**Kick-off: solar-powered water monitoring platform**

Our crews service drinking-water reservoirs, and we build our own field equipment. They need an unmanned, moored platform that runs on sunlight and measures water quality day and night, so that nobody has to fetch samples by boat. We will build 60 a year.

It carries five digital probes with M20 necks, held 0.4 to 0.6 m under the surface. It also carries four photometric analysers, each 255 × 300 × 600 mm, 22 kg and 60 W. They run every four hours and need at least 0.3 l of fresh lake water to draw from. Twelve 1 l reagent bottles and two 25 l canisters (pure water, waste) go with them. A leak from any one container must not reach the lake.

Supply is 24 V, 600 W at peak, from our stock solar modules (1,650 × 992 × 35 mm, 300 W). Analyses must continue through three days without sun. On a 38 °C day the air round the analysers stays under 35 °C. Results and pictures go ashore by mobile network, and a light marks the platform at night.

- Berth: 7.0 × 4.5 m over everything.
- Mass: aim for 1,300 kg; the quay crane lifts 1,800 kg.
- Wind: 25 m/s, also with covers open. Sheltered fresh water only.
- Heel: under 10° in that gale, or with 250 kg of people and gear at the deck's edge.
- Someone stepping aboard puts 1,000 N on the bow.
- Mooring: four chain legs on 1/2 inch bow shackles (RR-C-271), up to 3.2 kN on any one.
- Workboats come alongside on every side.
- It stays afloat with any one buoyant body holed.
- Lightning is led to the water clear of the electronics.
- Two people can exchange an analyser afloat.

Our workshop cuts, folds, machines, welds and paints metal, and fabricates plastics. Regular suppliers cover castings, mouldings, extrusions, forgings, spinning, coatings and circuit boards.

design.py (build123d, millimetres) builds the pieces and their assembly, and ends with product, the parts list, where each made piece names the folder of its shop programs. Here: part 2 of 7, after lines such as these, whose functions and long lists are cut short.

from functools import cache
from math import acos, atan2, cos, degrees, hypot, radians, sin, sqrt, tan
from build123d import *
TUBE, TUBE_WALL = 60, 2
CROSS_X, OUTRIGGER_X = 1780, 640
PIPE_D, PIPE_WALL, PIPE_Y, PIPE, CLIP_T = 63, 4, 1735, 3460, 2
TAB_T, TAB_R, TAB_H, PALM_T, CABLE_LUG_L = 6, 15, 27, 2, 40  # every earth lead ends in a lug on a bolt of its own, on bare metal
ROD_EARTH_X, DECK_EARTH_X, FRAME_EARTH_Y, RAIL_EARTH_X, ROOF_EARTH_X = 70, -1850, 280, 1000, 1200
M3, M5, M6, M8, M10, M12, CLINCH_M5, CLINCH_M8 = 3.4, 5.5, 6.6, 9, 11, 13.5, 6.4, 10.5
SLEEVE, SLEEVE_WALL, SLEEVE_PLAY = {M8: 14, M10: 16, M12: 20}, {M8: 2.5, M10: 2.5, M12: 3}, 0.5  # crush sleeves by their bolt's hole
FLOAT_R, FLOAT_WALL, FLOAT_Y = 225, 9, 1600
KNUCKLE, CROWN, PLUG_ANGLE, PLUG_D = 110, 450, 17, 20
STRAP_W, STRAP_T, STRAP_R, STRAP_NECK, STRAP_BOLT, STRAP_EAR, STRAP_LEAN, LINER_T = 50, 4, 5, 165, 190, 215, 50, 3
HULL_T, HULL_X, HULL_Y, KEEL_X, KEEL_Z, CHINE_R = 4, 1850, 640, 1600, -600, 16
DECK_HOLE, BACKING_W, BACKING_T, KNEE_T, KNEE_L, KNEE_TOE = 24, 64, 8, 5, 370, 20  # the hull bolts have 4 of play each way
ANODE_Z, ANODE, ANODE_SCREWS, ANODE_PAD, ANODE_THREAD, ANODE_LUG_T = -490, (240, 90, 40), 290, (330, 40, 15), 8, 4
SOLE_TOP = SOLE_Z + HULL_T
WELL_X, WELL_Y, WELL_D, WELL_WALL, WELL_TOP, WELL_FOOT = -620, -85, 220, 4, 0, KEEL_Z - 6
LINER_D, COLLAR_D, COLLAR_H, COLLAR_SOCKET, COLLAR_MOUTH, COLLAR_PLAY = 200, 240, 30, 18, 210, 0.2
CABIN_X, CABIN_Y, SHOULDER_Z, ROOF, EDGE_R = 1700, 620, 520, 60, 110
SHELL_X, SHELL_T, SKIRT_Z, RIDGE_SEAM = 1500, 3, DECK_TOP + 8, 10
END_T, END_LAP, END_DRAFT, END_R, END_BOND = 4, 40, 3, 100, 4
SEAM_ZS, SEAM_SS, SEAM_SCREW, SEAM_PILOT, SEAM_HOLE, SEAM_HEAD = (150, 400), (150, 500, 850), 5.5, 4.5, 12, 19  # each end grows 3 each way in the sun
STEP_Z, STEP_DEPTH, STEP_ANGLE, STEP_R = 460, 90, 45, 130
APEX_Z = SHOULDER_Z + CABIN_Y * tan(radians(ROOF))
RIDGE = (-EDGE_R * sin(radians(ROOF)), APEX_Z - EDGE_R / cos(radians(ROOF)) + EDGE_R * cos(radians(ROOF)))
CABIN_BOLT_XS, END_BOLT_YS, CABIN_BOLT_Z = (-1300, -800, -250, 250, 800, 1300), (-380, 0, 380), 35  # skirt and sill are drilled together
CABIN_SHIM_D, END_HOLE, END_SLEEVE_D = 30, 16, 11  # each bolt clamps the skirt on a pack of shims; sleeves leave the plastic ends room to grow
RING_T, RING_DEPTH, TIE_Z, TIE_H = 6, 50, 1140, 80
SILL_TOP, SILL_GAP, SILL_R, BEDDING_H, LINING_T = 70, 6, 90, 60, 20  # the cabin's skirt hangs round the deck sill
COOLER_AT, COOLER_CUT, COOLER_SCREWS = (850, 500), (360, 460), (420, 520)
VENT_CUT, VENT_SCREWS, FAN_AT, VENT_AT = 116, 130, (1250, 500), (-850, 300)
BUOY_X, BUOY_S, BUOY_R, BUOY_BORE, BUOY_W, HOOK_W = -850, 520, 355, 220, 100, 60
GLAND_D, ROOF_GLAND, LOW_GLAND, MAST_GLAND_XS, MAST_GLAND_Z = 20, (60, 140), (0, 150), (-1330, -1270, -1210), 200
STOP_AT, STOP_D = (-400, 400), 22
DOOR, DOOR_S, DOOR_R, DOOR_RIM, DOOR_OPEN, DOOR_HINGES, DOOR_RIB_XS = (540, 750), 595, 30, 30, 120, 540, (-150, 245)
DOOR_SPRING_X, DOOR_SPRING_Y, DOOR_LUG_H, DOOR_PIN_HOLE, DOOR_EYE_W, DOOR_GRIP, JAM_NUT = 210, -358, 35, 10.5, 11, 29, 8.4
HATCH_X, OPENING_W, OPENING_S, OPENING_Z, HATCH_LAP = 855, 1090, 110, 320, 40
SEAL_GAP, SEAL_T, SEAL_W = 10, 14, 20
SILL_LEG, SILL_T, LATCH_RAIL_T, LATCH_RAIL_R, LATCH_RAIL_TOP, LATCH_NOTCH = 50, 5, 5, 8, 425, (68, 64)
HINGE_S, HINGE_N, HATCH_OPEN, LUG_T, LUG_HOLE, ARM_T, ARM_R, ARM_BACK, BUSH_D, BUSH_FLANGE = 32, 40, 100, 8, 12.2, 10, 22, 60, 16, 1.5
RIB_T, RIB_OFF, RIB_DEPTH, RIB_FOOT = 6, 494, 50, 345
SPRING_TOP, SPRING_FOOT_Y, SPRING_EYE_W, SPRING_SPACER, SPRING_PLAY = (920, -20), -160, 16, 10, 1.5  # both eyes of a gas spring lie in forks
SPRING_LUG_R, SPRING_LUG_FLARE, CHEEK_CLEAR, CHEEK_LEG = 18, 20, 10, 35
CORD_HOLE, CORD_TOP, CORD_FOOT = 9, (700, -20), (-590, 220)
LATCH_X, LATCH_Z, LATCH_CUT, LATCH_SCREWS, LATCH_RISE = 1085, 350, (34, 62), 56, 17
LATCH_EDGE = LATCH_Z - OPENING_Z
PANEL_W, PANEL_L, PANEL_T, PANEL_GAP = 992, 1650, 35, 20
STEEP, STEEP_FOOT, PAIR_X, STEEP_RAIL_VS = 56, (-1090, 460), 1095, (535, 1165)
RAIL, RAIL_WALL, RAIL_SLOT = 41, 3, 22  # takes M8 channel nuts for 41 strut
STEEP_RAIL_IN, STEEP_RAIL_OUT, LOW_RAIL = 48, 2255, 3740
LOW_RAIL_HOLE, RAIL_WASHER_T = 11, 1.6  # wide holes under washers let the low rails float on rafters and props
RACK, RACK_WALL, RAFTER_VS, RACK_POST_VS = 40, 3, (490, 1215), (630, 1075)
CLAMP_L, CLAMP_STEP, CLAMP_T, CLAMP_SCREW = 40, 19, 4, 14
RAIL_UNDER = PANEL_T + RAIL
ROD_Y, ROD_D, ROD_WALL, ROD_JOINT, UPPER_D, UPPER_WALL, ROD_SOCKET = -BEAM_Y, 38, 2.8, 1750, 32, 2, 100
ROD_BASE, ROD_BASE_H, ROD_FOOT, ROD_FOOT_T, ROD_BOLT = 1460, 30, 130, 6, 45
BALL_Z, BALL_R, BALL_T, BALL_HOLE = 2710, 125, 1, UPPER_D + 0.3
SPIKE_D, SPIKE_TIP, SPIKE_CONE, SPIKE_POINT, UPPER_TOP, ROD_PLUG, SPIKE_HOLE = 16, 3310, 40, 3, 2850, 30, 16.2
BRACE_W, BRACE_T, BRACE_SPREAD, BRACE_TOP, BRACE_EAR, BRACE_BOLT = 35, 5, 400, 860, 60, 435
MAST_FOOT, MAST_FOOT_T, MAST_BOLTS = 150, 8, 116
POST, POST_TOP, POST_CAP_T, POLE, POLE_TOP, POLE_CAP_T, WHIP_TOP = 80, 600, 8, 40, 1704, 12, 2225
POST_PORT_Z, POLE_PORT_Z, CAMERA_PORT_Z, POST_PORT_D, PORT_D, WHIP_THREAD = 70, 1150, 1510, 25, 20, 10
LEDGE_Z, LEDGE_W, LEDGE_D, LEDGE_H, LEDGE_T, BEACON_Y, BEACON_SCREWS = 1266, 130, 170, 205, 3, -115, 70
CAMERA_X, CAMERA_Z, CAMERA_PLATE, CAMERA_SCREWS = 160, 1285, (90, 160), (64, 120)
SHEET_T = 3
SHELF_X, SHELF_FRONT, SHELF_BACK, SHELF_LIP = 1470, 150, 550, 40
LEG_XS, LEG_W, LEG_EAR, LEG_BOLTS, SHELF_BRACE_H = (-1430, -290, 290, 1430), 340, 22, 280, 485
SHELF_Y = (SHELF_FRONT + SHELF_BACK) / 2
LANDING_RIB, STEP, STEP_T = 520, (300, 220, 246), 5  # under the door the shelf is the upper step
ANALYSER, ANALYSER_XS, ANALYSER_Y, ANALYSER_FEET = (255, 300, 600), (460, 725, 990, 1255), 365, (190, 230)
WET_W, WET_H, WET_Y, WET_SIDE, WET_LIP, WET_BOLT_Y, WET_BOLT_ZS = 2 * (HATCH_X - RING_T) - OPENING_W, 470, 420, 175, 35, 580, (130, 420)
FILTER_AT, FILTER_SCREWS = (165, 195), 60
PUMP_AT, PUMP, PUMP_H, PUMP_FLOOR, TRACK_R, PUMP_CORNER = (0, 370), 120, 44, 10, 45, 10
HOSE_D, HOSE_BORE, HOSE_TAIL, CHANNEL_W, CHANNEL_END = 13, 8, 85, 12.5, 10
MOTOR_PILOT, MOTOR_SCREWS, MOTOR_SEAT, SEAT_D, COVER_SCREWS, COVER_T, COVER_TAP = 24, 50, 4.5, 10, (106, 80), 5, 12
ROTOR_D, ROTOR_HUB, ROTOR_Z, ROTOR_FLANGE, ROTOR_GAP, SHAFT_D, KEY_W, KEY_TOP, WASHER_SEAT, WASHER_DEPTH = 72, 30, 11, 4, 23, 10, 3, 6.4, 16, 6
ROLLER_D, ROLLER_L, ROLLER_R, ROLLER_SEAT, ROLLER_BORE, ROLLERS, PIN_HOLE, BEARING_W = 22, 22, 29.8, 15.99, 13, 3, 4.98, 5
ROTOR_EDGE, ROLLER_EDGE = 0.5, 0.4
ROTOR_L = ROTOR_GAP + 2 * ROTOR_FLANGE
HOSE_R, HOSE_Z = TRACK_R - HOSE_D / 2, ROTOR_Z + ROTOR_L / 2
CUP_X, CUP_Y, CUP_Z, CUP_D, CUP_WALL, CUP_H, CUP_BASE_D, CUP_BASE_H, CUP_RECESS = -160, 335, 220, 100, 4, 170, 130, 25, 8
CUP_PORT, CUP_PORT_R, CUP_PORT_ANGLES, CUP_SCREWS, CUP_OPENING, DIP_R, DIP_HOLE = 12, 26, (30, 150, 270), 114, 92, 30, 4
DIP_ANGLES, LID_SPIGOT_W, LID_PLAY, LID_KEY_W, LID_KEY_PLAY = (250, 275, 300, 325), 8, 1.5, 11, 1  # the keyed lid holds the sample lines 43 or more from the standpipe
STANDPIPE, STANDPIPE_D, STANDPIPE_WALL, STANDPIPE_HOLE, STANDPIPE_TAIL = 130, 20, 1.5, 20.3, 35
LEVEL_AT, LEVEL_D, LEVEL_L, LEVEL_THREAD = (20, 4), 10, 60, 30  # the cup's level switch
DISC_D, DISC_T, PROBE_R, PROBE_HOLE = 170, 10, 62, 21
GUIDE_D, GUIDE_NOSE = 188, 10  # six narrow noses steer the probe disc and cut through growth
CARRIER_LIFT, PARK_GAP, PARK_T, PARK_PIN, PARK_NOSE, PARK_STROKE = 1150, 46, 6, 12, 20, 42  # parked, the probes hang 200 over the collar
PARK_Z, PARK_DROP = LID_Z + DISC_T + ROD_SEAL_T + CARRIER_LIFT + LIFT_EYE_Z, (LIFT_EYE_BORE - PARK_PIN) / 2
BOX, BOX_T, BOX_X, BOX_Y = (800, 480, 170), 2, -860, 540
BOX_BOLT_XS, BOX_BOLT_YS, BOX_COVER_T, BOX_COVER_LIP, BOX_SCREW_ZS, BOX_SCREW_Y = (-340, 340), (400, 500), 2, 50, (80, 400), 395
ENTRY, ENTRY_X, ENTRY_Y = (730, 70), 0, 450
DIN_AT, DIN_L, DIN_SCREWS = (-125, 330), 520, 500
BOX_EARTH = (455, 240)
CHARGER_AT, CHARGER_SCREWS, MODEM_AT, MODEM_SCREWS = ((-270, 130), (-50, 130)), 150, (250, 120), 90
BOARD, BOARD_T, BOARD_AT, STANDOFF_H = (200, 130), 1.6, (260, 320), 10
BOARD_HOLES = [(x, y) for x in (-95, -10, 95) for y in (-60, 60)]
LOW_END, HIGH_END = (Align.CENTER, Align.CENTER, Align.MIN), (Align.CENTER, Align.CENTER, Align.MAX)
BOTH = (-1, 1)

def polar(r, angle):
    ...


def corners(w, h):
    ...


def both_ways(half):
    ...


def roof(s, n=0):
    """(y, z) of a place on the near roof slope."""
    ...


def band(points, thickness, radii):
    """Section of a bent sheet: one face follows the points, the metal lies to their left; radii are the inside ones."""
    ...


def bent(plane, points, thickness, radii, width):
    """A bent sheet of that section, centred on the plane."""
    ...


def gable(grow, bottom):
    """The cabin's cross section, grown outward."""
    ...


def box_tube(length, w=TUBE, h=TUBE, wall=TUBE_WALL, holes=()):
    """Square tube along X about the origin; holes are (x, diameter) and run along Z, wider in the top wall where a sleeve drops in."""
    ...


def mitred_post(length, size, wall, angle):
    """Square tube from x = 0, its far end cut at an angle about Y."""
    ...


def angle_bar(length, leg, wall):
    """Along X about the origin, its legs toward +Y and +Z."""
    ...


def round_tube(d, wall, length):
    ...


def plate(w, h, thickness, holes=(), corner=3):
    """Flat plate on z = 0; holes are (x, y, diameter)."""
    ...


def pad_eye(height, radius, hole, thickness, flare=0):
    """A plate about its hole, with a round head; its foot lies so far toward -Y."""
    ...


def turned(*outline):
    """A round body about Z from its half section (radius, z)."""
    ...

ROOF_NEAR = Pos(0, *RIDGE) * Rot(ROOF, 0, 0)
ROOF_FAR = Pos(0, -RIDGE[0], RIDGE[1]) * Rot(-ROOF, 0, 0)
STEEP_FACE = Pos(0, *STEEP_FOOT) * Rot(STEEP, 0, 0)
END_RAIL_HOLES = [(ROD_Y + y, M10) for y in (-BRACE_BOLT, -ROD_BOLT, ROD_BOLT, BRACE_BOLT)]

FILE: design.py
@cache
def make_shelf_leg():
    """A full web: the middle pair carries the landing under the door."""
    top = -SHEET_T - SOLE_TOP
    with BuildPart() as leg:
        add(bent(Plane.XZ, [(LEG_EAR, top), (-LEG_EAR, top), (-LEG_EAR, 0)], SHEET_T, SHEET_T, LEG_W))
        with Locations(*[(0, side * LEG_BOLTS / 2, top) for side in BOTH]):
            Cylinder(M6 / 2, 4 * SHEET_T, mode=Mode.SUBTRACT)
    return leg.part


def make_shelf_brace():
    """Joins the middle legs, so that the shelf can't sway lengthwise."""
    return plate(2 * (LEG_XS[2] + LEG_EAR), SHELF_BRACE_H, SHEET_T, corner=0)


def make_landing_rib():
    return box_tube(LANDING_RIB, RACK, RACK, RACK_WALL)


def make_step():
    half = STEP[0] / 2
    with BuildPart() as step:
        add(bent(Plane.XZ, [(half, 0), (half, STEP[2]), (-half, STEP[2]), (-half, 0)], STEP_T, 2 * STEP_T, STEP[1]))
    return step.part


SHELF_BOLTS = [(x, SHELF_Y + side * LEG_BOLTS / 2) for x in LEG_XS for side in BOTH]
ANALYSER_SCREWS = [(x + i, ANALYSER_Y + j) for x in ANALYSER_XS for i, j in corners(*ANALYSER_FEET)]
UNIT_BOLTS = [(BOX_X + x, y) for x in BOX_BOLT_XS for y in BOX_BOLT_YS]


def make_shelf():
    with BuildPart() as shelf:
        add(bent(Plane.YZ, [(SHELF_BACK, -SHELF_LIP), (SHELF_BACK, 0), (SHELF_FRONT, 0), (SHELF_FRONT, -SHELF_LIP)], SHEET_T, SHEET_T, 2 * SHELF_X))
        with Locations(*SHELF_BOLTS, *ANALYSER_SCREWS, *UNIT_BOLTS):
            Cylinder(M6 / 2, 4 * SHEET_T, mode=Mode.SUBTRACT)
    return shelf.part


# Cabin

SHELL_LINE = [(CABIN_Y, SKIRT_Z), (CABIN_Y, SHOULDER_Z)]
ROLL_R = EDGE_R - SHELL_T
NEAR_GLANDS = [ROOF_NEAR * Pos(side * ROOF_GLAND[0], -ROOF_GLAND[1]) for side in BOTH] + [Pos(LOW_GLAND[0], -CABIN_Y, LOW_GLAND[1]) * Rot(90, 0, 0)]


def far_wall(x, z):
    return Pos(x, CABIN_Y, z) * Rot(-90, 0, 0)


COOLER_SEAT, DOOR_SEAT, STOP_SEAT = ROOF_FAR * Pos(*COOLER_AT), ROOF_FAR * Pos(0, DOOR_S), far_wall(*STOP_AT)
VENT_SEATS = [ROOF_FAR * Pos(*FAN_AT), far_wall(*VENT_AT)]
FAR_GLANDS = [far_wall(x, MAST_GLAND_Z) for x in MAST_GLAND_XS]
SEAM_X = SHELL_X - END_LAP / 2
FAR_SEAM = [place for end in BOTH for place in [far_wall(end * SEAM_X, z) for z in SEAM_ZS] + [ROOF_FAR * Pos(end * SEAM_X, s) for s in SEAM_SS]]
NEAR_SEAM = [Rot(0, 0, 180) * place for place in FAR_SEAM]
END_PLACE = Pos(SHELL_X - END_LAP, 0, 0) * Plane.YZ.location
END_SEAM = [END_PLACE.inverse() * place for place in FAR_SEAM + NEAR_SEAM if place.position.X > 0]


def hatch_window(grow):
    """All that lies behind a hatch opening, grown all round."""
    with BuildPart(mode=Mode.PRIVATE) as window:
        with BuildSketch(Plane.YZ):
            top, bottom = OPENING_S - grow, OPENING_Z - grow
            Polygon(roof(top, 100), (-CABIN_Y - 100, SHOULDER_Z), (-CABIN_Y - 100, bottom), (-CABIN_Y + 100, bottom), roof(top, -100), align=None)
        extrude(amount=OPENING_W / 2 + grow, both=True)
        fillet(window.edges().filter_by(lambda e: abs(e.length - 200) < 0.1), 10 + grow)
    return window.part


def make_near_shell():
    with BuildPart() as shell:
        add(bent(Plane.YZ, [roof(RIDGE_SEAM), *[(-y, z) for y, z in SHELL_LINE[::-1]]], SHELL_T, ROLL_R, 2 * SHELL_X))
        with Locations(*[(side * HATCH_X, 0, 0) for side in BOTH]):
            add(hatch_window(0), mode=Mode.SUBTRACT)
        with Locations(*[Rot(0, 0, 180) * far_wall(x, CABIN_BOLT_Z) for x in CABIN_BOLT_XS]):
            Cylinder(M8 / 2, 4 * SHELL_T, mode=Mode.SUBTRACT)
        with Locations(*NEAR_SEAM):
            Cylinder(SEAM_PILOT / 2, 4 * SHELL_T, mode=Mode.SUBTRACT)
        with Locations(*NEAR_GLANDS):
            Cylinder(GLAND_D / 2 + 0.25, 4 * SHELL_T, mode=Mode.SUBTRACT)
    return shell.part


def make_far_shell():
    with BuildPart() as shell:
        add(bent(Plane.YZ, [*SHELL_LINE, (0, APEX_Z), roof(RIDGE_SEAM)], SHELL_T, ROLL_R, 2 * SHELL_X))
        with BuildSketch(*[Plane(far_wall(x, CABIN_BOLT_Z)) for x in CABIN_BOLT_XS]):
            Circle(M8 / 2)
        with BuildSketch(*map(Plane, FAR_SEAM)):
            Circle(SEAM_PILOT / 2)
        with BuildSketch(Plane(DOOR_SEAT)):
            RectangleRounded(*DOOR, DOOR_R)
        with BuildSketch(Plane(STOP_SEAT)):
            Circle(STOP_D / 2 + 0.25)
        with BuildSketch(Plane(COOLER_SEAT)):
            RectangleRounded(*COOLER_CUT, 10)
            with Locations(*corners(*COOLER_SCREWS)):
                Circle(M6 / 2)
        with BuildSketch(*map(Plane, VENT_SEATS)):
            Circle(VENT_CUT / 2)
            with Locations(*corners(VENT_SCREWS, VENT_SCREWS)):
                Circle(M6 / 2)
        with BuildSketch(*map(Plane, FAR_GLANDS)):
            Circle(GLAND_D / 2 + 0.25)
        extrude(amount=2 * SHELL_T, both=True, mode=Mode.SUBTRACT)
    return shell.part


@cache
def make_ring_frame():
    """Stands on the deck sill; its short collar tie carries a gas spring."""
    with BuildPart() as ring:
        with BuildSketch(Plane.YZ):
            add(gable(-SHELL_T, SILL_TOP))
            add(gable(-SHELL_T - RING_DEPTH, SILL_TOP - 1), mode=Mode.SUBTRACT)
            with Locations((0, TIE_Z)):
                Rectangle(2 * CABIN_Y, TIE_H)
            add(gable(-SHELL_T, SILL_TOP), mode=Mode.INTERSECT)
            with Locations((SPRING_FOOT_Y, TIE_Z)):
                Circle(LUG_HOLE / 2, mode=Mode.SUBTRACT)
            with Locations(CORD_FOOT):
                Circle(CORD_HOLE / 2, mode=Mode.SUBTRACT)
            with Locations(*[(-WET_BOLT_Y, z) for z in WET_BOLT_ZS]):
                Circle(M8 / 2, mode=Mode.SUBTRACT)
        extrude(amount=RING_T / 2, both=True)
    return ring.part


@cache
def make_spring_cheek():
    """A second collar tie beside each ring frame: with it, the fork for a gas spring's foot. It is cut back under the hatch rib."""
    foot, edge, top = TIE_Z - TIE_H / 2, SEAL_GAP - RIB_DEPTH - CHEEK_CLEAR, OPENING_S - CHEEK_CLEAR
    with BuildSketch() as window:
        add(gable(-SHELL_T - RING_DEPTH, SILL_TOP))
        Polygon(roof(0, edge - CHEEK_LEG), roof(CABIN_Y, edge - CHEEK_LEG), (CABIN_Y, foot), (0, APEX_Z), align=None, mode=Mode.INTERSECT)
        split(bisect_by=Plane.XZ.offset(-foot - TIE_H), keep=Keep.BOTTOM)
        fillet(window.vertices().group_by(Axis.Y)[0], CHEEK_CLEAR)
    with BuildPart() as cheek:
        with BuildSketch(Plane.YZ):
            add(gable(-SHELL_T, SILL_TOP))
            split(bisect_by=Plane.XZ.offset(-foot), keep=Keep.BOTTOM)
            Polygon(roof(top, 0), roof(CABIN_Y, 0), roof(CABIN_Y, edge), roof(top, edge), align=None, mode=Mode.SUBTRACT)
            add(window.sketch, mode=Mode.SUBTRACT)
            with Locations((SPRING_FOOT_Y, TIE_Z)):
                Circle(LUG_HOLE / 2, mode=Mode.SUBTRACT)
        extrude(amount=RIB_T / 2, both=True)
    return cheek.part


@cache
def make_parking_lug():
    """Two hang from the ridge over the well, and the carrier's eye comes up between them."""
    reach = PARK_NOSE + 2
    with BuildPart() as lug:
        with BuildSketch(Plane.YZ):
            Polygon((WELL_Y - reach, PARK_Z - reach), (WELL_Y + reach, PARK_Z - reach), (-2 * WELL_Y, RIDGE[1]), (0, APEX_Z), (WELL_Y - reach, APEX_Z), align=None)
            add(gable(-SHELL_T, SILL_TOP), mode=Mode.INTERSECT)
            with Locations((WELL_Y, PARK_Z)):
                Circle(PARK_NOSE / 2 + 0.25, mode=Mode.SUBTRACT)
        extrude(amount=PARK_T / 2, both=True)
    return lug.part


def make_parking_stop():
    """Bridges the lugs: lifted against it, the eye is in line with the bolt, and the carrier is clear of the well and free to go out by the door."""
    return plate(PARK_GAP, 2 * PARK_NOSE, PARK_T, corner=0)


@cache
def make_hatch_sill():
    """Backs the lower edge of an opening, where the latch bears."""
    return angle_bar(OPENING_W, SILL_LEG, SILL_T)


def end_dome(grow, bottom, skirt=0):
    """The cabin's rounded end with its shoulder, on z = 0 and along Z; at no growth it stands END_BOND off the edge of the shells."""
    depth = CABIN_X - SHELL_X + END_LAP - END_T + grow
    with BuildPart(mode=Mode.PRIVATE) as dome:
        with BuildSketch(Plane.XY.offset(-skirt)):
            add(gable(grow + END_BOND + (END_LAP + skirt) * tan(radians(END_DRAFT)), bottom))
        extrude(amount=depth + skirt + 10, taper=END_DRAFT)
        with BuildSketch(Plane.YZ) as step:
            knee = STEP_Z + (grow - END_T) * tan(radians(STEP_ANGLE / 2))
            hollow = knee + STEP_DEPTH / tan(radians(STEP_ANGLE))
            Polygon((bottom - 50, depth), (knee, depth), (hollow, depth - STEP_DEPTH), (APEX_Z, depth - STEP_DEPTH), (APEX_Z, depth + 50), (bottom - 50, depth + 50), align=None)
            for y, radius in ((knee, STEP_R - END_T + grow), (hollow, STEP_R + END_T - grow)):
                fillet(step.vertices().filter_by_position(Axis.X, y - 1, y + 1), radius)
        extrude(amount=2 * CABIN_Y, both=True, mode=Mode.SUBTRACT)
        front = dome.faces().filter_by(lambda f: f.normal_at().Z > 0.5)
        rim = [e for e in front.edges() if sum(e in f.edges() for f in front) == 1 and e.center().Y > bottom + 20]
        fillet(rim, END_R - END_T + grow)
    return dome.part


@cache
def make_cabin_end():
    with BuildPart() as end:
        add(end_dome(END_T, -2 * TUBE))
        add(end_dome(0, -3 * TUBE), mode=Mode.SUBTRACT)
        split(bisect_by=Plane.XZ.offset(-SKIRT_Z), keep=Keep.BOTTOM)
        with Locations(*END_SEAM):
            Cylinder(SEAM_HOLE / 2, 2 * (END_BOND + 2 * END_T), mode=Mode.SUBTRACT)
        with Locations(*[(y, CABIN_BOLT_Z, CABIN_X - SHELL_X + END_LAP) for y in END_BOLT_YS]):
            Cylinder(END_HOLE / 2, 4 * END_T, mode=Mode.SUBTRACT)
    return end.part


@cache
def make_hinge_lug():
    """On the roof, about the pivot."""
    with BuildPart() as lug:
        with BuildSketch():
            with Locations((0, -HINGE_N)):
                Rectangle(40, HINGE_N, align=(Align.CENTER, Align.MIN))
            Circle(20)
            Circle(LUG_HOLE / 2, mode=Mode.SUBTRACT)
        extrude(amount=LUG_T / 2, both=True)
    return lug.part


def make_buoy_hook():
    with BuildPart() as hook:
        add(bent(Plane.YZ, [(-50, BUOY_W + 1), (0, BUOY_W + 1), (0, 0), (50, 0)], HULL_T, HULL_T + 1, HOOK_W))
    return hook.part


# Hatches


def hatch_line(n, top, bottom):
    return [roof(top, n), (-CABIN_Y - n, SHOULDER_Z + n * tan(radians(45 - ROOF / 2))), (-CABIN_Y - n, bottom)]


def hatch_skin(side):
    outside = SEAL_GAP + SHELL_T
    with BuildPart() as skin:
        add(bent(Plane.YZ, hatch_line(outside, OPENING_S - HATCH_LAP, OPENING_Z - HATCH_LAP), SHELL_T, EDGE_R + SEAL_GAP, OPENING_W + 2 * HATCH_LAP))
        fillet(skin.edges().filter_by(lambda e: abs(e.length - SHELL_T) < 0.01 and not SHOULDER_Z - 100 < e.center().Z < SHOULDER_Z + 100), 30)
        with BuildSketch(Plane.XZ.offset(CABIN_Y + SEAL_GAP)):
            with Locations((side * (LATCH_X - HATCH_X), LATCH_Z + LATCH_RISE)):
                RectangleRounded(*LATCH_CUT, 2)
                with GridLocations(LATCH_SCREWS, 0, 2, 1):
                    Circle(CLINCH_M5 / 2)
        extrude(amount=SHELL_T, mode=Mode.SUBTRACT)
    return skin.part


def make_left_hatch():
    return hatch_skin(-1)


def make_right_hatch():
    return hatch_skin(1)


@cache
def make_hatch_rib():
    with BuildPart() as rib:
        with BuildSketch(Plane.YZ):
            add(band(hatch_line(SEAL_GAP, OPENING_S + 20, RIB_FOOT), RIB_DEPTH, EDGE_R + SEAL_GAP - RIB_DEPTH))
            with Locations(roof(*SPRING_TOP)):
                Circle(LUG_HOLE / 2, mode=Mode.SUBTRACT)
            with Locations(roof(*CORD_TOP)):
                Circle(CORD_HOLE / 2, mode=Mode.SUBTRACT)
        extrude(amount=RIB_T / 2, both=True)
    return rib.part


@cache
def make_spring_lug():
    """Under the hatch, about the pin: with the rib, the fork for a gas spring's head."""
    return pad_eye(SEAL_GAP - SPRING_TOP[1], SPRING_LUG_R, LUG_HOLE, RIB_T, SPRING_LUG_FLARE)


@cache
def make_latch_rail():
    """Carries the latch's pull to the ribs; with a notch at each side it serves both hatches."""
    skin = -CABIN_Y - SEAL_GAP
    with BuildPart() as rail:
        add(bent(Plane.YZ, [(skin + RIB_DEPTH, LATCH_RAIL_TOP), (skin, LATCH_RAIL_TOP), (skin, RIB_FOOT)], LATCH_RAIL_T, LATCH_RAIL_R, 2 * RIB_OFF - RIB_T))
        with BuildSketch(Plane.XZ.offset(-skin)):
            with Locations((0, LATCH_Z + LATCH_RISE)), GridLocations(2 * (LATCH_X - HATCH_X), 0, 2, 1):
                RectangleRounded(*LATCH_NOTCH, 5)
        extrude(amount=-LATCH_RAIL_T, mode=Mode.SUBTRACT)
    return rail.part


@cache
def make_hinge_arm():
    """About the pivot; X runs up the roof."""
    seat = SEAL_GAP + SHELL_T - HINGE_N
    with BuildPart() as arm:
        with BuildSketch():
            Polygon((0, ARM_R), (-ARM_BACK, ARM_R), (-170, seat + 12), (-170, seat), (-50, seat), (-40, -ARM_R), (0, -ARM_R), align=None)
            Circle(ARM_R)
            Circle(BUSH_D / 2, mode=Mode.SUBTRACT)
        extrude(amount=ARM_T / 2, both=True)
    return arm.part


RAFTER, RAFTER_V = RAFTER_VS[1] - RAFTER_VS[0], sum(RAFTER_VS) / 2
RAFTER_HOLES = [(v - RAFTER_V, M8) for v in STEEP_RAIL_VS]


def rack_post_length(v):
    """From the rafter's underside to the hatch."""
    start = ROOF_NEAR.inverse() * STEEP_FACE * Pos(0, v, -RAIL_UNDER - RACK)
    return (start.position.Z - SEAL_GAP - SHELL_T) / cos(radians(ROOF - STEEP))


@cache
def make_rack_rafter():
    return box_tube(RAFTER, RACK, RACK, RACK_WALL, RAFTER_HOLES)


@cache
def make_rack_sleeve():
    return round_tube(SLEEVE[M8], SLEEVE_WALL[M8], RACK - RACK_WALL)


@cache
def make_long_rack_post():
    return mitred_post(rack_post_length(RACK_POST_VS[0]), RACK, RACK_WALL, STEEP - ROOF)


@cache
def make_short_rack_post():
    return mitred_post(rack_post_length(RACK_POST_VS[1]), RACK, RACK_WALL, STEEP - ROOF)


# Service door, about the middle of its opening; it is hinged at +X, and hinges and latch are those of the hatches

DOOR_LATCH = Pos(LATCH_EDGE - DOOR[0] / 2, 0, SEAL_GAP + SHELL_T) * Rot(0, 0, -90)
DOOR_PIVOT = DOOR[0] / 2 + OPENING_S - HINGE_S
DOOR_RIB = 2 * (-DOOR_SPRING_Y - JAM_NUT - LUG_T) - DOOR_GRIP  # the rib at the hinges lies under both arms and ends on the gas spring's lug
DOOR_CROSS_RIB, DOOR_CROSS_RIB_X = DOOR_RIB_XS[1] - DOOR_RIB_XS[0] - RACK, sum(DOOR_RIB_XS) / 2


def door_outline(grow):
    return RectangleRounded(DOOR[0] + 2 * grow, DOOR[1] + 2 * grow, DOOR_R + grow, mode=Mode.PRIVATE)


def door_ring(inner, outer, z, thickness):
    with BuildPart() as ring:
        with BuildSketch(Plane.XY.offset(z)):
            add(door_outline(outer))
            add(door_outline(inner), mode=Mode.SUBTRACT)
        extrude(amount=thickness)
    return ring.part


def make_door():
    with BuildPart() as door:
        with BuildSketch(Plane.XY.offset(SEAL_GAP)):
            add(door_outline(HATCH_LAP))
            with Locations((DOOR_LATCH.position.X + LATCH_RISE, 0)):
                RectangleRounded(*LATCH_CUT[::-1], 2, mode=Mode.SUBTRACT)
                with GridLocations(0, LATCH_SCREWS, 1, 2):
                    Circle(CLINCH_M5 / 2, mode=Mode.SUBTRACT)
        extrude(amount=SHELL_T)
    return door.part


def make_door_frame():
    """Backs the rim of the opening, where the seal and the latch bear."""
    return door_ring(0, DOOR_RIM, -SHELL_T - SILL_T, SILL_T)


@cache
def make_door_rib():
    return box_tube(DOOR_RIB, RACK, RACK, RACK_WALL)


def make_door_cross_rib():
    """Joins the two ribs, and leads wind or a push on the open door into the one at the hinges."""
    return box_tube(DOOR_CROSS_RIB, RACK, RACK, RACK_WALL)


@cache
def make_door_lug():
    """About a pin of the door's gas spring; one hangs under the door and one under its frame."""
    return pad_eye(DOOR_LUG_H, SPRING_LUG_R, DOOR_PIN_HOLE, LUG_T, SPRING_LUG_FLARE)


@cache
def make_door_stop():
    """On the roof, about the pivot: the gas spring lays the back of the open door's arm on it."""
    low, high = (Vector(-k * ARM_BACK, ARM_R).rotate(Axis.Z, -DOOR_OPEN) for k in (0.65, 1))
    with BuildPart() as stop:
        with BuildSketch():
            Polygon((low.X + ARM_T, -HINGE_N), (3 * low.X, -HINGE_N), (high.X + ARM_T, high.Y), high, low, align=None)
        extrude(amount=ARM_T / 2, both=True)
    return stop.part


# Panel rails

RAIL_IN = RAIL / 2 - RAIL_WALL
RAIL_SECTION = both_ways([(RAIL / 2, -RAIL), (RAIL / 2, -26), (RAIL / 2 - 1, -25), (RAIL / 2 - 1, -16), (RAIL / 2, -15), (RAIL / 2, 0), (RAIL_SLOT / 2, 0), (RAIL_SLOT / 2, -RAIL_WALL), (RAIL_IN, -RAIL_WALL), (RAIL_IN, RAIL_WALL - RAIL)])
STEEP_RAIL, STEEP_RAIL_X = STEEP_RAIL_OUT - STEEP_RAIL_IN, (STEEP_RAIL_OUT + STEEP_RAIL_IN) / 2
STEEP_RAIL_HOLES = [HATCH_X + side * RIB_OFF - STEEP_RAIL_X for side in BOTH]
LOW_RAIL_HOLES = [side * CROSS_X for side in BOTH]


def extrusion(section, length, holes, hole_z, hole_d=M8):
    """An extruded length along X; the holes, each (x, y), take M8 screws."""
    with BuildPart() as piece:
        with BuildSketch(Plane.YZ):
            Polygon(*section, align=None)
        extrude(amount=length / 2, both=True)
        with Locations(*[(x, y, hole_z) for x, y in holes]):
            Cylinder(hole_d / 2, 3 * CLAMP_T, mode=Mode.SUBTRACT)
    return piece.part


@cache
def make_steep_rail():
    return extrusion(RAIL_SECTION, STEEP_RAIL, [(x, 0) for x in (*STEEP_RAIL_HOLES, RAIL_EARTH_X - STEEP_RAIL_X)], -RAIL)


@cache
def make_low_rail():
    return extrusion(RAIL_SECTION, LOW_RAIL, [(x, 0) for x in (0, *LOW_RAIL_HOLES)], -RAIL, LOW_RAIL_HOLE)


# Lightning rod

ROD_BASE_HOLES = [(y - ROD_Y, d) for y, d in END_RAIL_HOLES]
ROD_Z = ROD_BASE_H + ROD_FOOT_T
UPPER_Z, SPIKE_Z = ROD_JOINT - ROD_SOCKET, UPPER_TOP - ROD_PLUG + 5
UPPER_BORE = UPPER_D - 2 * UPPER_WALL
ROD_PLUG_SECTION = [(SPIKE_HOLE / 2, 0), (UPPER_BORE / 2 - 1.25, 0), (UPPER_BORE / 2 - 0.25, 1), (UPPER_BORE / 2 - 0.25, ROD_PLUG - 5), (UPPER_D / 2, ROD_PLUG - 5), (UPPER_D / 2, ROD_PLUG - 3), (UPPER_D / 2 - 3, ROD_PLUG), (SPIKE_HOLE / 2, ROD_PLUG)]


def make_rod_base():
    return box_tube(ROD_BASE, TUBE, ROD_BASE_H, holes=ROD_BASE_HOLES)


@cache
def make_base_sleeve():
    return round_tube(SLEEVE[M10], SLEEVE_WALL[M10], ROD_BASE_H - TUBE_WALL)


def make_rod_foot():
    return plate(TUBE, ROD_FOOT, ROD_FOOT_T, [(0, side * ROD_BOLT, M10) for side in BOTH] + [(0, 0, 8)], 6)


def make_lower_rod():
    return round_tube(ROD_D, ROD_WALL, ROD_JOINT - ROD_Z)


def make_upper_rod():
    return round_tube(UPPER_D, UPPER_WALL, UPPER_TOP - UPPER_Z)


def rod_brace(foot_z):
    line = [(ROD_D / 2, BRACE_TOP + BRACE_EAR), (ROD_D / 2, BRACE_TOP), (BRACE_SPREAD, foot_z), (BRACE_SPREAD + BRACE_EAR, foot_z)]
    with BuildPart() as brace:
        add(bent(Plane.XZ, line, BRACE_T, 8, BRACE_W))
        with Locations((BRACE_BOLT, 0, foot_z)):
            Cylinder(M10 / 2, 4 * BRACE_T, mode=Mode.SUBTRACT)
    return brace.part


@cache
def make_side_brace():
    return rod_brace(ROD_BASE_H)


def make_aft_brace():
    return rod_brace(0)


@cache
def make_ball_half():
    with BuildPart() as half:
        with BuildSketch(Plane.XZ):
            Circle(BALL_R)
            Circle(BALL_R - BALL_T, mode=Mode.SUBTRACT)
            with Locations((BALL_HOLE / 2, 0)):
                Rectangle(BALL_R, 2 * BALL_R, align=(Align.MIN, Align.MAX), mode=Mode.INTERSECT)
        revolve(axis=Axis.Z)
    return half.part


def make_rod_plug():
    with BuildPart() as plug:
        add(turned(*ROD_PLUG_SECTION))
    return plug.part


SPIKE = SPIKE_TIP - SPIKE_Z


def make_spike():
    with BuildPart() as spike:
        add(turned((0, 0), (SPIKE_D / 2, 0), (SPIKE_D / 2, SPIKE - SPIKE_CONE), (SPIKE_POINT / 2, SPIKE), (0, SPIKE)))
    return spike.part


# Instrument mast

POST_Z, POLE_Z = 2 * MAST_FOOT_T, POST_TOP + POST_CAP_T
POST_L, POLE_L = POST_TOP - POST_Z, POLE_TOP - POLE_Z
POST_PORT = POST_PORT_Z - (POST_TOP + POST_Z) / 2
POLE_PORTS = [z - (POLE_TOP + POLE_Z) / 2 for z in (POLE_PORT_Z, CAMERA_PORT_Z)]


@cache
def make_mast_plate():
    return plate(MAST_FOOT, MAST_FOOT, MAST_FOOT_T, [(x, y, M10) for x, y in corners(MAST_BOLTS, MAST_BOLTS)], 10)


def make_mast_post():
    with BuildPart() as post:
        add(box_tube(POST_L, POST, POST))
        with Locations((POST_PORT, 0, 0)):
            Cylinder(POST_PORT_D / 2, POST, align=HIGH_END, mode=Mode.SUBTRACT)
    return post.part


def make_post_cap():
    return plate(POST, POST, POST_CAP_T, [(0, 0, 30)], 2 * TUBE_WALL)


def make_mast_pole():
    with BuildPart() as pole:
        add(box_tube(POLE_L, POLE, POLE))
        with Locations(Pos(POLE_PORTS[0], 0, 0) * Rot(-90, 0, 0), Pos(POLE_PORTS[1], 0, 0)):
            Cylinder(PORT_D / 2, POLE, align=HIGH_END, mode=Mode.SUBTRACT)
    return pole.part


def make_pole_cap():
    return plate(POLE, POLE, POLE_CAP_T, [(0, 0, WHIP_THREAD)], 2 * TUBE_WALL)


def make_beacon_bracket():
    """About the pole's axis, its ledge at z = 0."""
    with BuildPart() as bracket:
        add(bent(Plane.YZ, [(-POLE / 2, -LEDGE_H), (-POLE / 2, 0), (-POLE / 2 - LEDGE_D, 0)], LEDGE_T, 4, LEDGE_W - 2 * LEDGE_T))
        with Locations(Pos(0, -POLE / 2, POLE_PORT_Z - LEDGE_Z) * Rot(90, 0, 0)):
            Cylinder(PORT_D / 2, 4 * LEDGE_T, mode=Mode.SUBTRACT)
        with Locations((0, BEACON_Y)):
            Cylinder(12 / 2, 4 * LEDGE_T, mode=Mode.SUBTRACT)
            with GridLocations(BEACON_SCREWS, 0, 2, 1):
                Cylinder(M6 / 2, 4 * LEDGE_T, mode=Mode.SUBTRACT)
    return bracket.part

@cache
def make_beacon_cheek():
    with BuildPart() as cheek:
        with BuildSketch():
            Polygon((0, 0), (-LEDGE_D, 0), (-LEDGE_D, -13), (-25, -LEDGE_H), (0, -LEDGE_H), align=None)
        extrude(amount=LEDGE_T / 2, both=True)
    return cheek.part


def make_camera_plate():
    return plate(*CAMERA_PLATE, LEDGE_T, [(0, 0, PORT_D)] + [(x, y, M6) for x, y in corners(*CAMERA_SCREWS)], 6)


# Sampling


def make_wet_panel():
    """A pan, flanged all round and bolted between the middle ring frames."""
    half, corner = WET_W / 2, 4 * SHEET_T + 2
    with BuildPart() as panel:
        add(bent(Plane.XY.offset(WET_H / 2), [(-half, WET_Y + WET_SIDE), (-half, WET_Y), (half, WET_Y), (half, WET_Y + WET_SIDE)], SHEET_T, SHEET_T, WET_H - corner))
        add(bent(Plane.YZ, [(WET_Y + WET_LIP, WET_H), (WET_Y, WET_H), (WET_Y, 0), (WET_Y + WET_LIP, 0)], SHEET_T, SHEET_T, WET_W - corner))
        with BuildSketch(Plane.YZ):
            with Locations(*[(WET_BOLT_Y, z) for z in WET_BOLT_ZS]):
                Circle(CLINCH_M8 / 2)
        extrude(amount=WET_W, both=True, mode=Mode.SUBTRACT)
        with BuildSketch(Plane.XZ.offset(-WET_Y)):
            with Locations(PUMP_AT):
                Circle(MOTOR_PILOT / 2 + 0.25)
                with Locations(*corners(MOTOR_SCREWS, MOTOR_SCREWS)):
                    Circle(M5 / 2)
            with Locations(FILTER_AT), GridLocations(FILTER_SCREWS, 0, 2, 1):
                Circle(M6 / 2)
        extrude(amount=-SHEET_T, mode=Mode.SUBTRACT)
    return panel.part


def make_cup_bracket():
    """About the cup's axis, under its base."""
    back = WET_Y - CUP_Y
    with BuildPart() as bracket:
        add(bent(Plane.YZ, [(back, -70), (back, 0), (-CUP_BASE_D / 2 - 5, 0)], SHEET_T, SHEET_T, CUP_BASE_D + 10))
        Cylinder(CUP_OPENING / 2, 4 * SHEET_T, mode=Mode.SUBTRACT)
        with GridLocations(CUP_SCREWS, 0, 2, 1):
            Cylinder(M5 / 2, 4 * SHEET_T, mode=Mode.SUBTRACT)
    return bracket.part


def make_pump_housing():
    with BuildPart() as housing:
        with BuildSketch():
            RectangleRounded(PUMP, PUMP, PUMP_CORNER)
        extrude(amount=PUMP_H)
        with Locations((0, 0, PUMP_FLOOR)):
            Cylinder(TRACK_R, PUMP_H, align=LOW_END, mode=Mode.SUBTRACT)
            with Locations(*corners(MOTOR_SCREWS, MOTOR_SCREWS)):
                CounterBoreHole(M5 / 2, SEAT_D / 2, PUMP_FLOOR - MOTOR_SEAT)
        Cylinder(MOTOR_PILOT / 2, PUMP_FLOOR, align=LOW_END, mode=Mode.SUBTRACT)
        with BuildSketch(Plane.XY.offset(HOSE_Z - HOSE_D / 2)):
            with Locations(*[(side * HOSE_R, -PUMP / 2) for side in BOTH]):
                SlotCenterToCenter(PUMP - 2 * CHANNEL_END, CHANNEL_W, rotation=90)
        extrude(amount=PUMP_H, mode=Mode.SUBTRACT)
        with Locations((0, 0, PUMP_H)), Locations(*corners(*COVER_SCREWS)):
            Hole(5 / 2, COVER_TAP)
            Hole(4.2 / 2, COVER_TAP + 4)
    return housing.part


def make_pump_cover():
    return plate(PUMP, PUMP, COVER_T, [(x, y, M5) for x, y in corners(*COVER_SCREWS)], PUMP_CORNER)


ROLLER_PLACES = [polar(ROLLER_R, 90 + 360 * k / ROLLERS) for k in range(ROLLERS)]


def make_pump_rotor():
    with BuildPart() as rotor:
        Cylinder(ROTOR_D / 2, ROTOR_L, align=LOW_END)
        chamfer(rotor.edges().filter_by(GeomType.CIRCLE), ROTOR_EDGE)
        with Locations((0, 0, ROTOR_FLANGE)):
            add(round_tube(ROTOR_D, (ROTOR_D - ROTOR_HUB) / 2, ROTOR_GAP), mode=Mode.SUBTRACT)
        with Locations((0, 0, ROTOR_L)):
            CounterBoreHole(SHAFT_D / 2, WASHER_SEAT / 2, WASHER_DEPTH)
            with Locations(*ROLLER_PLACES):
                Hole(PIN_HOLE / 2)
        Box(KEY_TOP, KEY_W, ROTOR_L, align=(Align.MIN, Align.CENTER, Align.MIN), mode=Mode.SUBTRACT)  # DIN 6885 keyway for a 10 shaft
    return rotor.part


@cache
def make_pump_roller():
    with BuildPart() as roller:
        add(round_tube(ROLLER_D, (ROLLER_D - ROLLER_BORE) / 2, ROLLER_L))
        with Locations((0, 0, 0), (0, 0, ROLLER_L)):
            Cylinder(ROLLER_SEAT / 2, 2 * BEARING_W, mode=Mode.SUBTRACT)  # seats for 625 bearings
        chamfer(roller.edges().filter_by(GeomType.CIRCLE).filter_by(lambda e: abs(e.center().Z - ROLLER_L / 2) > ROLLER_L / 2 - 0.1), ROLLER_EDGE)
    return roller.part


CUP_PORTS = [polar(CUP_PORT_R, angle) for angle in CUP_PORT_ANGLES]
CUP_FLOOR, CUP_SEAT = CUP_BASE_H - CUP_RECESS, CUP_D + 1
DIPS = [polar(DIP_R, angle) for angle in DIP_ANGLES]


def make_cup_base():
    with BuildPart() as base:
        Cylinder(CUP_BASE_D / 2, CUP_BASE_H, align=LOW_END)
        with Locations((0, 0, CUP_BASE_H)):
            Hole(CUP_SEAT / 2, CUP_RECESS)
            with Locations(*CUP_PORTS[::2]):
                Hole(CUP_PORT / 2)
            with Locations(CUP_PORTS[1]):
                Hole(STANDPIPE_HOLE / 2)
            with GridLocations(CUP_SCREWS, 0, 2, 1):
                Hole(M5 / 2)
    return base.part


def make_cup_wall():
    """Glued in with the notch for the lid's key over the standpipe."""
    with BuildPart() as wall:
        add(round_tube(CUP_D, CUP_WALL, CUP_H))
        with Locations((CUP_D / 2, 0, CUP_H)):
            Box(4 * CUP_WALL, LID_KEY_W + LID_KEY_PLAY, COVER_T + LID_KEY_PLAY, align=HIGH_END, mode=Mode.SUBTRACT)
    return wall.part


def make_cup_lid():
    with BuildPart() as lid:
        with BuildSketch():
            Circle(CUP_D / 2)
            Circle(DIP_HOLE, mode=Mode.SUBTRACT)
            with Locations(*DIPS):
                Circle(DIP_HOLE / 2, mode=Mode.SUBTRACT)
            with Locations(LEVEL_AT):
                Circle(LEVEL_D / 2 + 0.25, mode=Mode.SUBTRACT)
        extrude(amount=COVER_T)
    return lid.part


def make_lid_spigot():
    """Its key lets the lid seat one way only."""
    outside = CUP_D / 2 - CUP_WALL - LID_PLAY / 2
    with BuildPart() as spigot:
        with BuildSketch():
            Circle(outside)
            Rectangle(CUP_D / 2, LID_KEY_W, align=(Align.MIN, Align.CENTER))
            Circle(outside - LID_SPIGOT_W, mode=Mode.SUBTRACT)
        extrude(amount=COVER_T)
    return spigot.part


def make_standpipe():
    """Sets the cup's level, and passes more than the pump gives at full speed."""
    return round_tube(STANDPIPE_D, STANDPIPE_WALL, STANDPIPE_TAIL + CUP_FLOOR + STANDPIPE)


PROBE_PLACES = [polar(PROBE_R, 60 * k - 30) for k in range(6)]  # parked, the glands over the first two flank the parking bolt


def carrier_disc(d, places, hole=PROBE_HOLE):
    with BuildPart() as disc:
        with BuildSketch():
            Circle(d / 2)
            if d < GUIDE_D:
                with PolarLocations(GUIDE_D / 2 - GUIDE_NOSE, len(PROBE_PLACES)):
                    Circle(GUIDE_NOSE)
            Circle(12.5 / 2, mode=Mode.SUBTRACT)
            with Locations(*places):
                Circle(hole / 2, mode=Mode.SUBTRACT)
        extrude(amount=DISC_T)
    return disc.part


def make_probe_disc():
    return carrier_disc(DISC_D, PROBE_PLACES)


def make_well_spigot():
    """Centres the lid in the collar, above the water."""
    return carrier_disc(GUIDE_D, PROBE_PLACES[:2])


def make_well_lid():
    """Shuts the well; hose and cable pass it in glands."""
    return carrier_disc(COLLAR_D, PROBE_PLACES[:2], GLAND_D)


# Control box

BOX_FRONT, BOX_IN = BOX_Y - BOX[2], BOX_Y - BOX_T
DEVICE_SCREWS = [(x + side * pitch / 2, z) for (x, z), pitch in ((CHARGER_AT[0], CHARGER_SCREWS), (CHARGER_AT[1], CHARGER_SCREWS), (MODEM_AT, MODEM_SCREWS)) for side in BOTH]
DIN_HOLES = [(DIN_AT[0] + side * DIN_SCREWS / 2, DIN_AT[1]) for side in BOTH]
BOARD_POSTS = [(BOARD_AT[0] + x, BOARD_AT[1] + z) for x, z in BOARD_HOLES]


def make_control_box():
    (w, h, _), corner = BOX, 4 * BOX_T + 1
    with BuildPart() as box:
        add(bent(Plane.XY.offset(h / 2), [(w / 2, BOX_FRONT), (w / 2, BOX_Y), (-w / 2, BOX_Y), (-w / 2, BOX_FRONT)], BOX_T, BOX_T, h - corner))
        add(bent(Plane.YZ, [(BOX_FRONT, 0), (BOX_Y, 0), (BOX_Y, h), (BOX_FRONT, h)], BOX_T, BOX_T, w - corner))
        with BuildSketch(Plane.XZ.offset(-BOX_Y)):
            with Locations(*DEVICE_SCREWS, *DIN_HOLES):
                Circle(M5 / 2)
            with Locations(*BOARD_POSTS):
                Circle(M3 / 2)
        extrude(amount=BOX_T, mode=Mode.SUBTRACT)
        with BuildSketch():
            with Locations(*[(x, y) for x in BOX_BOLT_XS for y in BOX_BOLT_YS]):
                Circle(M6 / 2)
        with BuildSketch(Plane.XY.offset(h - BOX_T)):
            with Locations((ENTRY_X, ENTRY_Y)):
                RectangleRounded(*ENTRY, 10)
        extrude(amount=BOX_T, mode=Mode.SUBTRACT)
        with BuildSketch(Plane.YZ):
            with Locations(*[(BOX_SCREW_Y, z) for z in BOX_SCREW_ZS]):
                Circle(CLINCH_M5 / 2)
            with Locations((BOX_Y - 65, h / 4), (BOX_Y - 65, 3 * h / 4)), GridLocations(0, 14, 1, 6):
                SlotOverall(70, 6)
        extrude(amount=w, both=True, mode=Mode.SUBTRACT)
        with BuildSketch(Plane.YZ):
            with Locations(BOX_EARTH):
                Circle(M8 / 2)
        extrude(amount=-w, mode=Mode.SUBTRACT)
    return box.part


def make_box_cover():
    half, front = BOX[0] / 2 + BOX_COVER_T, BOX_FRONT - 3 * BOX_COVER_T
    with BuildPart() as cover:
        add(bent(Plane.XY.offset(BOX[1] / 2 + 1), [(-half, front + BOX_COVER_LIP), (-half, front), (half, front), (half, front + BOX_COVER_LIP)], BOX_COVER_T, 2 * BOX_COVER_T, BOX[1] - 2))
        with BuildSketch(Plane.YZ):
            with Locations(*[(BOX_SCREW_Y, z) for z in BOX_SCREW_ZS]):
                Circle(M5 / 2)
        extrude(amount=BOX[0], both=True, mode=Mode.SUBTRACT)
    return cover.part


def make_controller_board():
    return plate(*BOARD, BOARD_T, [(x, y, 3.2) for x, y in BOARD_HOLES], 0)


# Bought hardware

FLATS = {4: 7, 5: 8, 6: 10, 8: 13, 10: 16, 12: 18, 16: 24, 20: 30}
PITCH = {3: 0.5, 4: 0.7, 5: 0.8, 6: 1, 8: 1.25, 10: 1.5, 12: 1.75, 16: 2, 20: 1.5, 22: 1.5}


def hexagon(flats, height):
    with BuildPart(mode=Mode.PRIVATE) as prism:
        with BuildSketch():
            RegularPolygon(flats / 2, 6, major_radius=False)
        extrude(amount=height)
    return prism.part


@cache
def hex_bolt(d, length):
    with BuildPart() as bolt:
        add(hexagon(FLATS[d], {6: 4, 8: 5.3, 10: 6.4, 12: 7.5, 16: 10}[d]))
        Cylinder(d / 2, length, align=HIGH_END)
    return bolt.part


@cache
def cap_screw(d, length):
    with BuildPart() as screw:
        Cylinder({3: 5.5, 5: 8.5, 6: 10, 8: 13}[d] / 2, d, align=LOW_END)
        Cylinder(d / 2, length, align=HIGH_END)
        with Locations((0, 0, d / 2)):
            add(hexagon(0.8 * d, d), mode=Mode.SUBTRACT)
    return screw.part


@cache
def nut(d, height, collar=0):
    with BuildPart() as body:
        add(hexagon(FLATS[d], height))
        Cylinder(0.45 * FLATS[d], height + collar, align=LOW_END)
        Cylinder(d / 2, height + collar, align=LOW_END, mode=Mode.SUBTRACT)
    return body.part


def lock_nut(d):
    return nut(d, *{5: (4.7, 1.5), 6: (5.2, 1.8), 8: (6.8, 2.4), 10: (8.4, 3), 12: (10.8, 3.6), 16: (14.8, 4.8)}[d])


@cache
def washer(bore, outside, thickness):
    return round_tube(outside, (outside - bore) / 2, thickness)


@cache
def pin(d, length):
    with BuildPart() as body:
        Cylinder(d / 2, length, align=LOW_END)
        chamfer(body.edges().filter_by(GeomType.CIRCLE), 0.5)
    return body.part


SHOULDER, LONG_SHOULDER, SHOULDER_THREAD = 40, 60, 16


@cache
def shoulder_screw(length):
    with BuildPart() as bolt:
        add(turned((0, -length - SHOULDER_THREAD), (5, -length - SHOULDER_THREAD), (5, -length), (6, -length), (6, 0), (9, 0), (9, 9), (0, 9)))
        with Locations((0, 0, 4)):
            add(hexagon(6, 5), mode=Mode.SUBTRACT)
    return bolt.part


SMALL_BARB, LARGE_BARB, BARB_BORE, BARB_NOSE, CLIP_W = 9, 20, 6.5, 22, 8  # for hoses of 8 and 19 bore


@cache
def hose_clip(bore, outside):
    with BuildPart() as clip:
        add(round_tube(outside, (outside - bore) / 2, CLIP_W))
        with Locations((0, outside / 2 - 0.5, 0)):
            Box(6, 3.5, CLIP_W, align=(Align.CENTER, Align.MIN, Align.MIN))
    return clip.part


@cache
def make_clinch_nut():
    return turned((2.5, -0.9), (3.2, -0.9), (3.2, 0), (4.35, 0), (4.35, 2), (2.5, 2))


@cache
def make_large_clinch_nut():
    return turned((4, -1.4), (CLINCH_M8 / 2, -1.4), (CLINCH_M8 / 2, 0), (6.35, 0), (6.35, 5.5), (4, 5.5))


@cache
def make_spacer():
    with BuildPart() as spacer:
        add(hexagon(5.5, STANDOFF_H))
        Cylinder(1.5, STANDOFF_H, align=LOW_END, mode=Mode.SUBTRACT)
    return spacer.part


SEALING_WASHER, SEALING_T, CABIN_BOLT_L, SEAM_SCREW_L = 30, 2, 25, 25


@cache
def make_cabin_bolt():
    with BuildPart() as bolt:
        add(turned((0, -CABIN_BOLT_L), (4, -CABIN_BOLT_L), (4, 0), (SEALING_WASHER / 2, 0), (SEALING_WASHER / 2, SEALING_T), (0, SEALING_T)))
        add(hexagon(FLATS[8], SEALING_T + 5.3))
    return bolt.part


@cache
def make_seam_screw():
    with BuildPart() as screw:
        add(turned((0, -SEAM_SCREW_L), (SEAM_SCREW / 2, -SEAM_SCREW_L), (SEAM_SCREW / 2, 0), (SEAM_HEAD / 2, 0), (SEAM_HEAD / 2, SEALING_T), (0, SEALING_T)))
        add(hexagon(8, SEALING_T + 4))
    return screw.part


BOLT_BUSH_T, HULL_WASHER_T = 3, 3


@cache
def make_bolt_bush():
    return turned((6.25, -HULL_T - BACKING_T + 1), (8, -HULL_T - BACKING_T + 1), (8, 0), (22, 0), (22, BOLT_BUSH_T), (6.25, BOLT_BUSH_T))


@cache
def make_anode():
    with BuildPart() as anode:
        add(plate(*ANODE, corner=30))
        fillet(anode.edges().group_by(Axis.Z)[-1], 20)
        add(plate(*ANODE_PAD[:2], ANODE_LUG_T, [(side * ANODE_SCREWS / 2, 0, M8) for side in BOTH]))
    return anode.part


@cache
def make_channel_nut():
    return plate(19, 2 * RAIL_IN - 0.6, 8, [(0, 0, 8)])


@cache
def make_rail_cap():
    with BuildPart() as cap:
        Box(RAIL + 5, RAIL + 5, 22, align=LOW_END)
        fillet(cap.edges(), 5)
        Box(2 * RAIL_IN + 0.08, 2 * RAIL_IN + 0.08, 12, align=HIGH_END)
    return cap.part


@cache
def make_pivot_bush():
    return turned((6.05, -4.9), (BUSH_D / 2, -4.9), (BUSH_D / 2, 0), (12, 0), (12, BUSH_FLANGE), (6.05, BUSH_FLANGE))


@cache
def make_gland(bore=11):
    with BuildPart() as gland:
        add(hexagon(24, 5))
        add(turned((0, -14), (GLAND_D / 2, -14), (GLAND_D / 2, 8), (12, 8), (12, 22), (8, 28), (0, 28)))
        Cylinder(bore / 2, 60, mode=Mode.SUBTRACT)
    return gland.part


BOND_D, DOWN_LEAD_D = 8, 16  # leads of 16 and 70 mm2
ISOLATOR_D, ISOLATOR_L = 36, 120


@cache
def cable_lug(d):
    """About its bolt, on z = 0; the lead leaves toward +X."""
    with BuildPart() as lug:
        with BuildSketch():
            SlotCenterPoint((CABLE_LUG_L / 4, 0), (0, 0), 2 * M8)
            Circle(8.4 / 2, mode=Mode.SUBTRACT)
        extrude(amount=PALM_T)
        with BuildSketch(Plane.YZ.offset(CABLE_LUG_L)):
            with Locations((0, (d + PALM_T) / 2)):
                Circle(d / 2)
        extrude(amount=-CABLE_LUG_L / 2)
    return lug.part


def make_galvanic_isolator():
    """Bolted by its tab like a cable lug."""
    with BuildPart() as isolator:
        add(cable_lug(DOWN_LEAD_D))
        with BuildSketch(Plane.YZ.offset(ISOLATOR_L)):
            Circle(ISOLATOR_D / 2)
        extrude(amount=CABLE_LUG_L / 2 - ISOLATOR_L)
    return isolator.part


def grommet(d, bore, grip):
    return turned((bore / 2, -grip - 2), (d / 2 - 0.5, -grip - 2), (d / 2 + 0.8, -grip - 0.5), (d / 2 + 0.8, -grip), (d / 2, -grip), (d / 2, 0), (d / 2 + 3, 0), (d / 2 + 3, 2), (bore / 2, 2))


@cache
def make_pipe_clip():
    """About its bolt; the pipe lies toward -Y."""
    with BuildPart() as clip:
        with BuildSketch(Plane.YZ):
            with Locations((PIPE_Y - FLOAT_Y - STRAP_BOLT, 0)):
                Rectangle(FLOAT_Y + STRAP_BOLT - PIPE_Y + 15, CLIP_T, align=Align.MIN)
            with Locations((PIPE_Y - FLOAT_Y - STRAP_BOLT, CLIP_T + PIPE_D / 2)):
                Circle(PIPE_D / 2 + CLIP_T)
                Circle(PIPE_D / 2, mode=Mode.SUBTRACT)
        extrude(amount=15, both=True)
        Cylinder(M12 / 2, 4 * CLIP_T, mode=Mode.SUBTRACT)
    return clip.part


@cache
def make_float_plug():
    with BuildPart() as plug:
        add(turned((0, -12), (PLUG_D / 2, -12), (PLUG_D / 2, 0), (16, 0), (16, 22), (23, 26), (23, 50), (16, 58), (0, 58)))
    return plug.part


def unit(w, h, depth, holes, d, corner=6):
    """A closed case on z = 0 with tapped holes in its back."""
    with BuildPart(mode=Mode.PRIVATE) as case:
        add(plate(w, h, depth, corner=corner))
        chamfer(case.edges().group_by(Axis.Z)[-1], corner / 3)
        with Locations(*holes):
            Cylinder(d / 2, TAP_DEPTH, align=LOW_END, mode=Mode.SUBTRACT)
    return case.part


TAP_DEPTH = 15


def pair(pitch):
    return [(side * pitch / 2, 0) for side in BOTH]


# Solar panels, about the middle of the back

LAMINATE_Z, JUNCTION_Y, JUNCTION_Z = (29, 33.5), 700, 9


@cache
def make_panel_rim():
    with BuildPart() as rim:
        Box(PANEL_W, PANEL_L, PANEL_T, align=LOW_END)
        Box(PANEL_W - 56, PANEL_L - 56, PANEL_T, align=LOW_END, mode=Mode.SUBTRACT)
        with Locations((0, 0, 2)):
            Box(PANEL_W - 4, PANEL_L - 4, LAMINATE_Z[0] - 4, align=LOW_END, mode=Mode.SUBTRACT)
            Box(PANEL_W - 22, PANEL_L - 22, PANEL_T, align=LOW_END, mode=Mode.SUBTRACT)
        add(make_panel_laminate(), mode=Mode.SUBTRACT)
    return rim.part


@cache
def make_panel_laminate():
    with BuildPart() as laminate:
        with Locations((0, 0, LAMINATE_Z[0])):
            Box(PANEL_W - 4, PANEL_L - 4, LAMINATE_Z[1] - LAMINATE_Z[0], align=LOW_END)
    return laminate.part
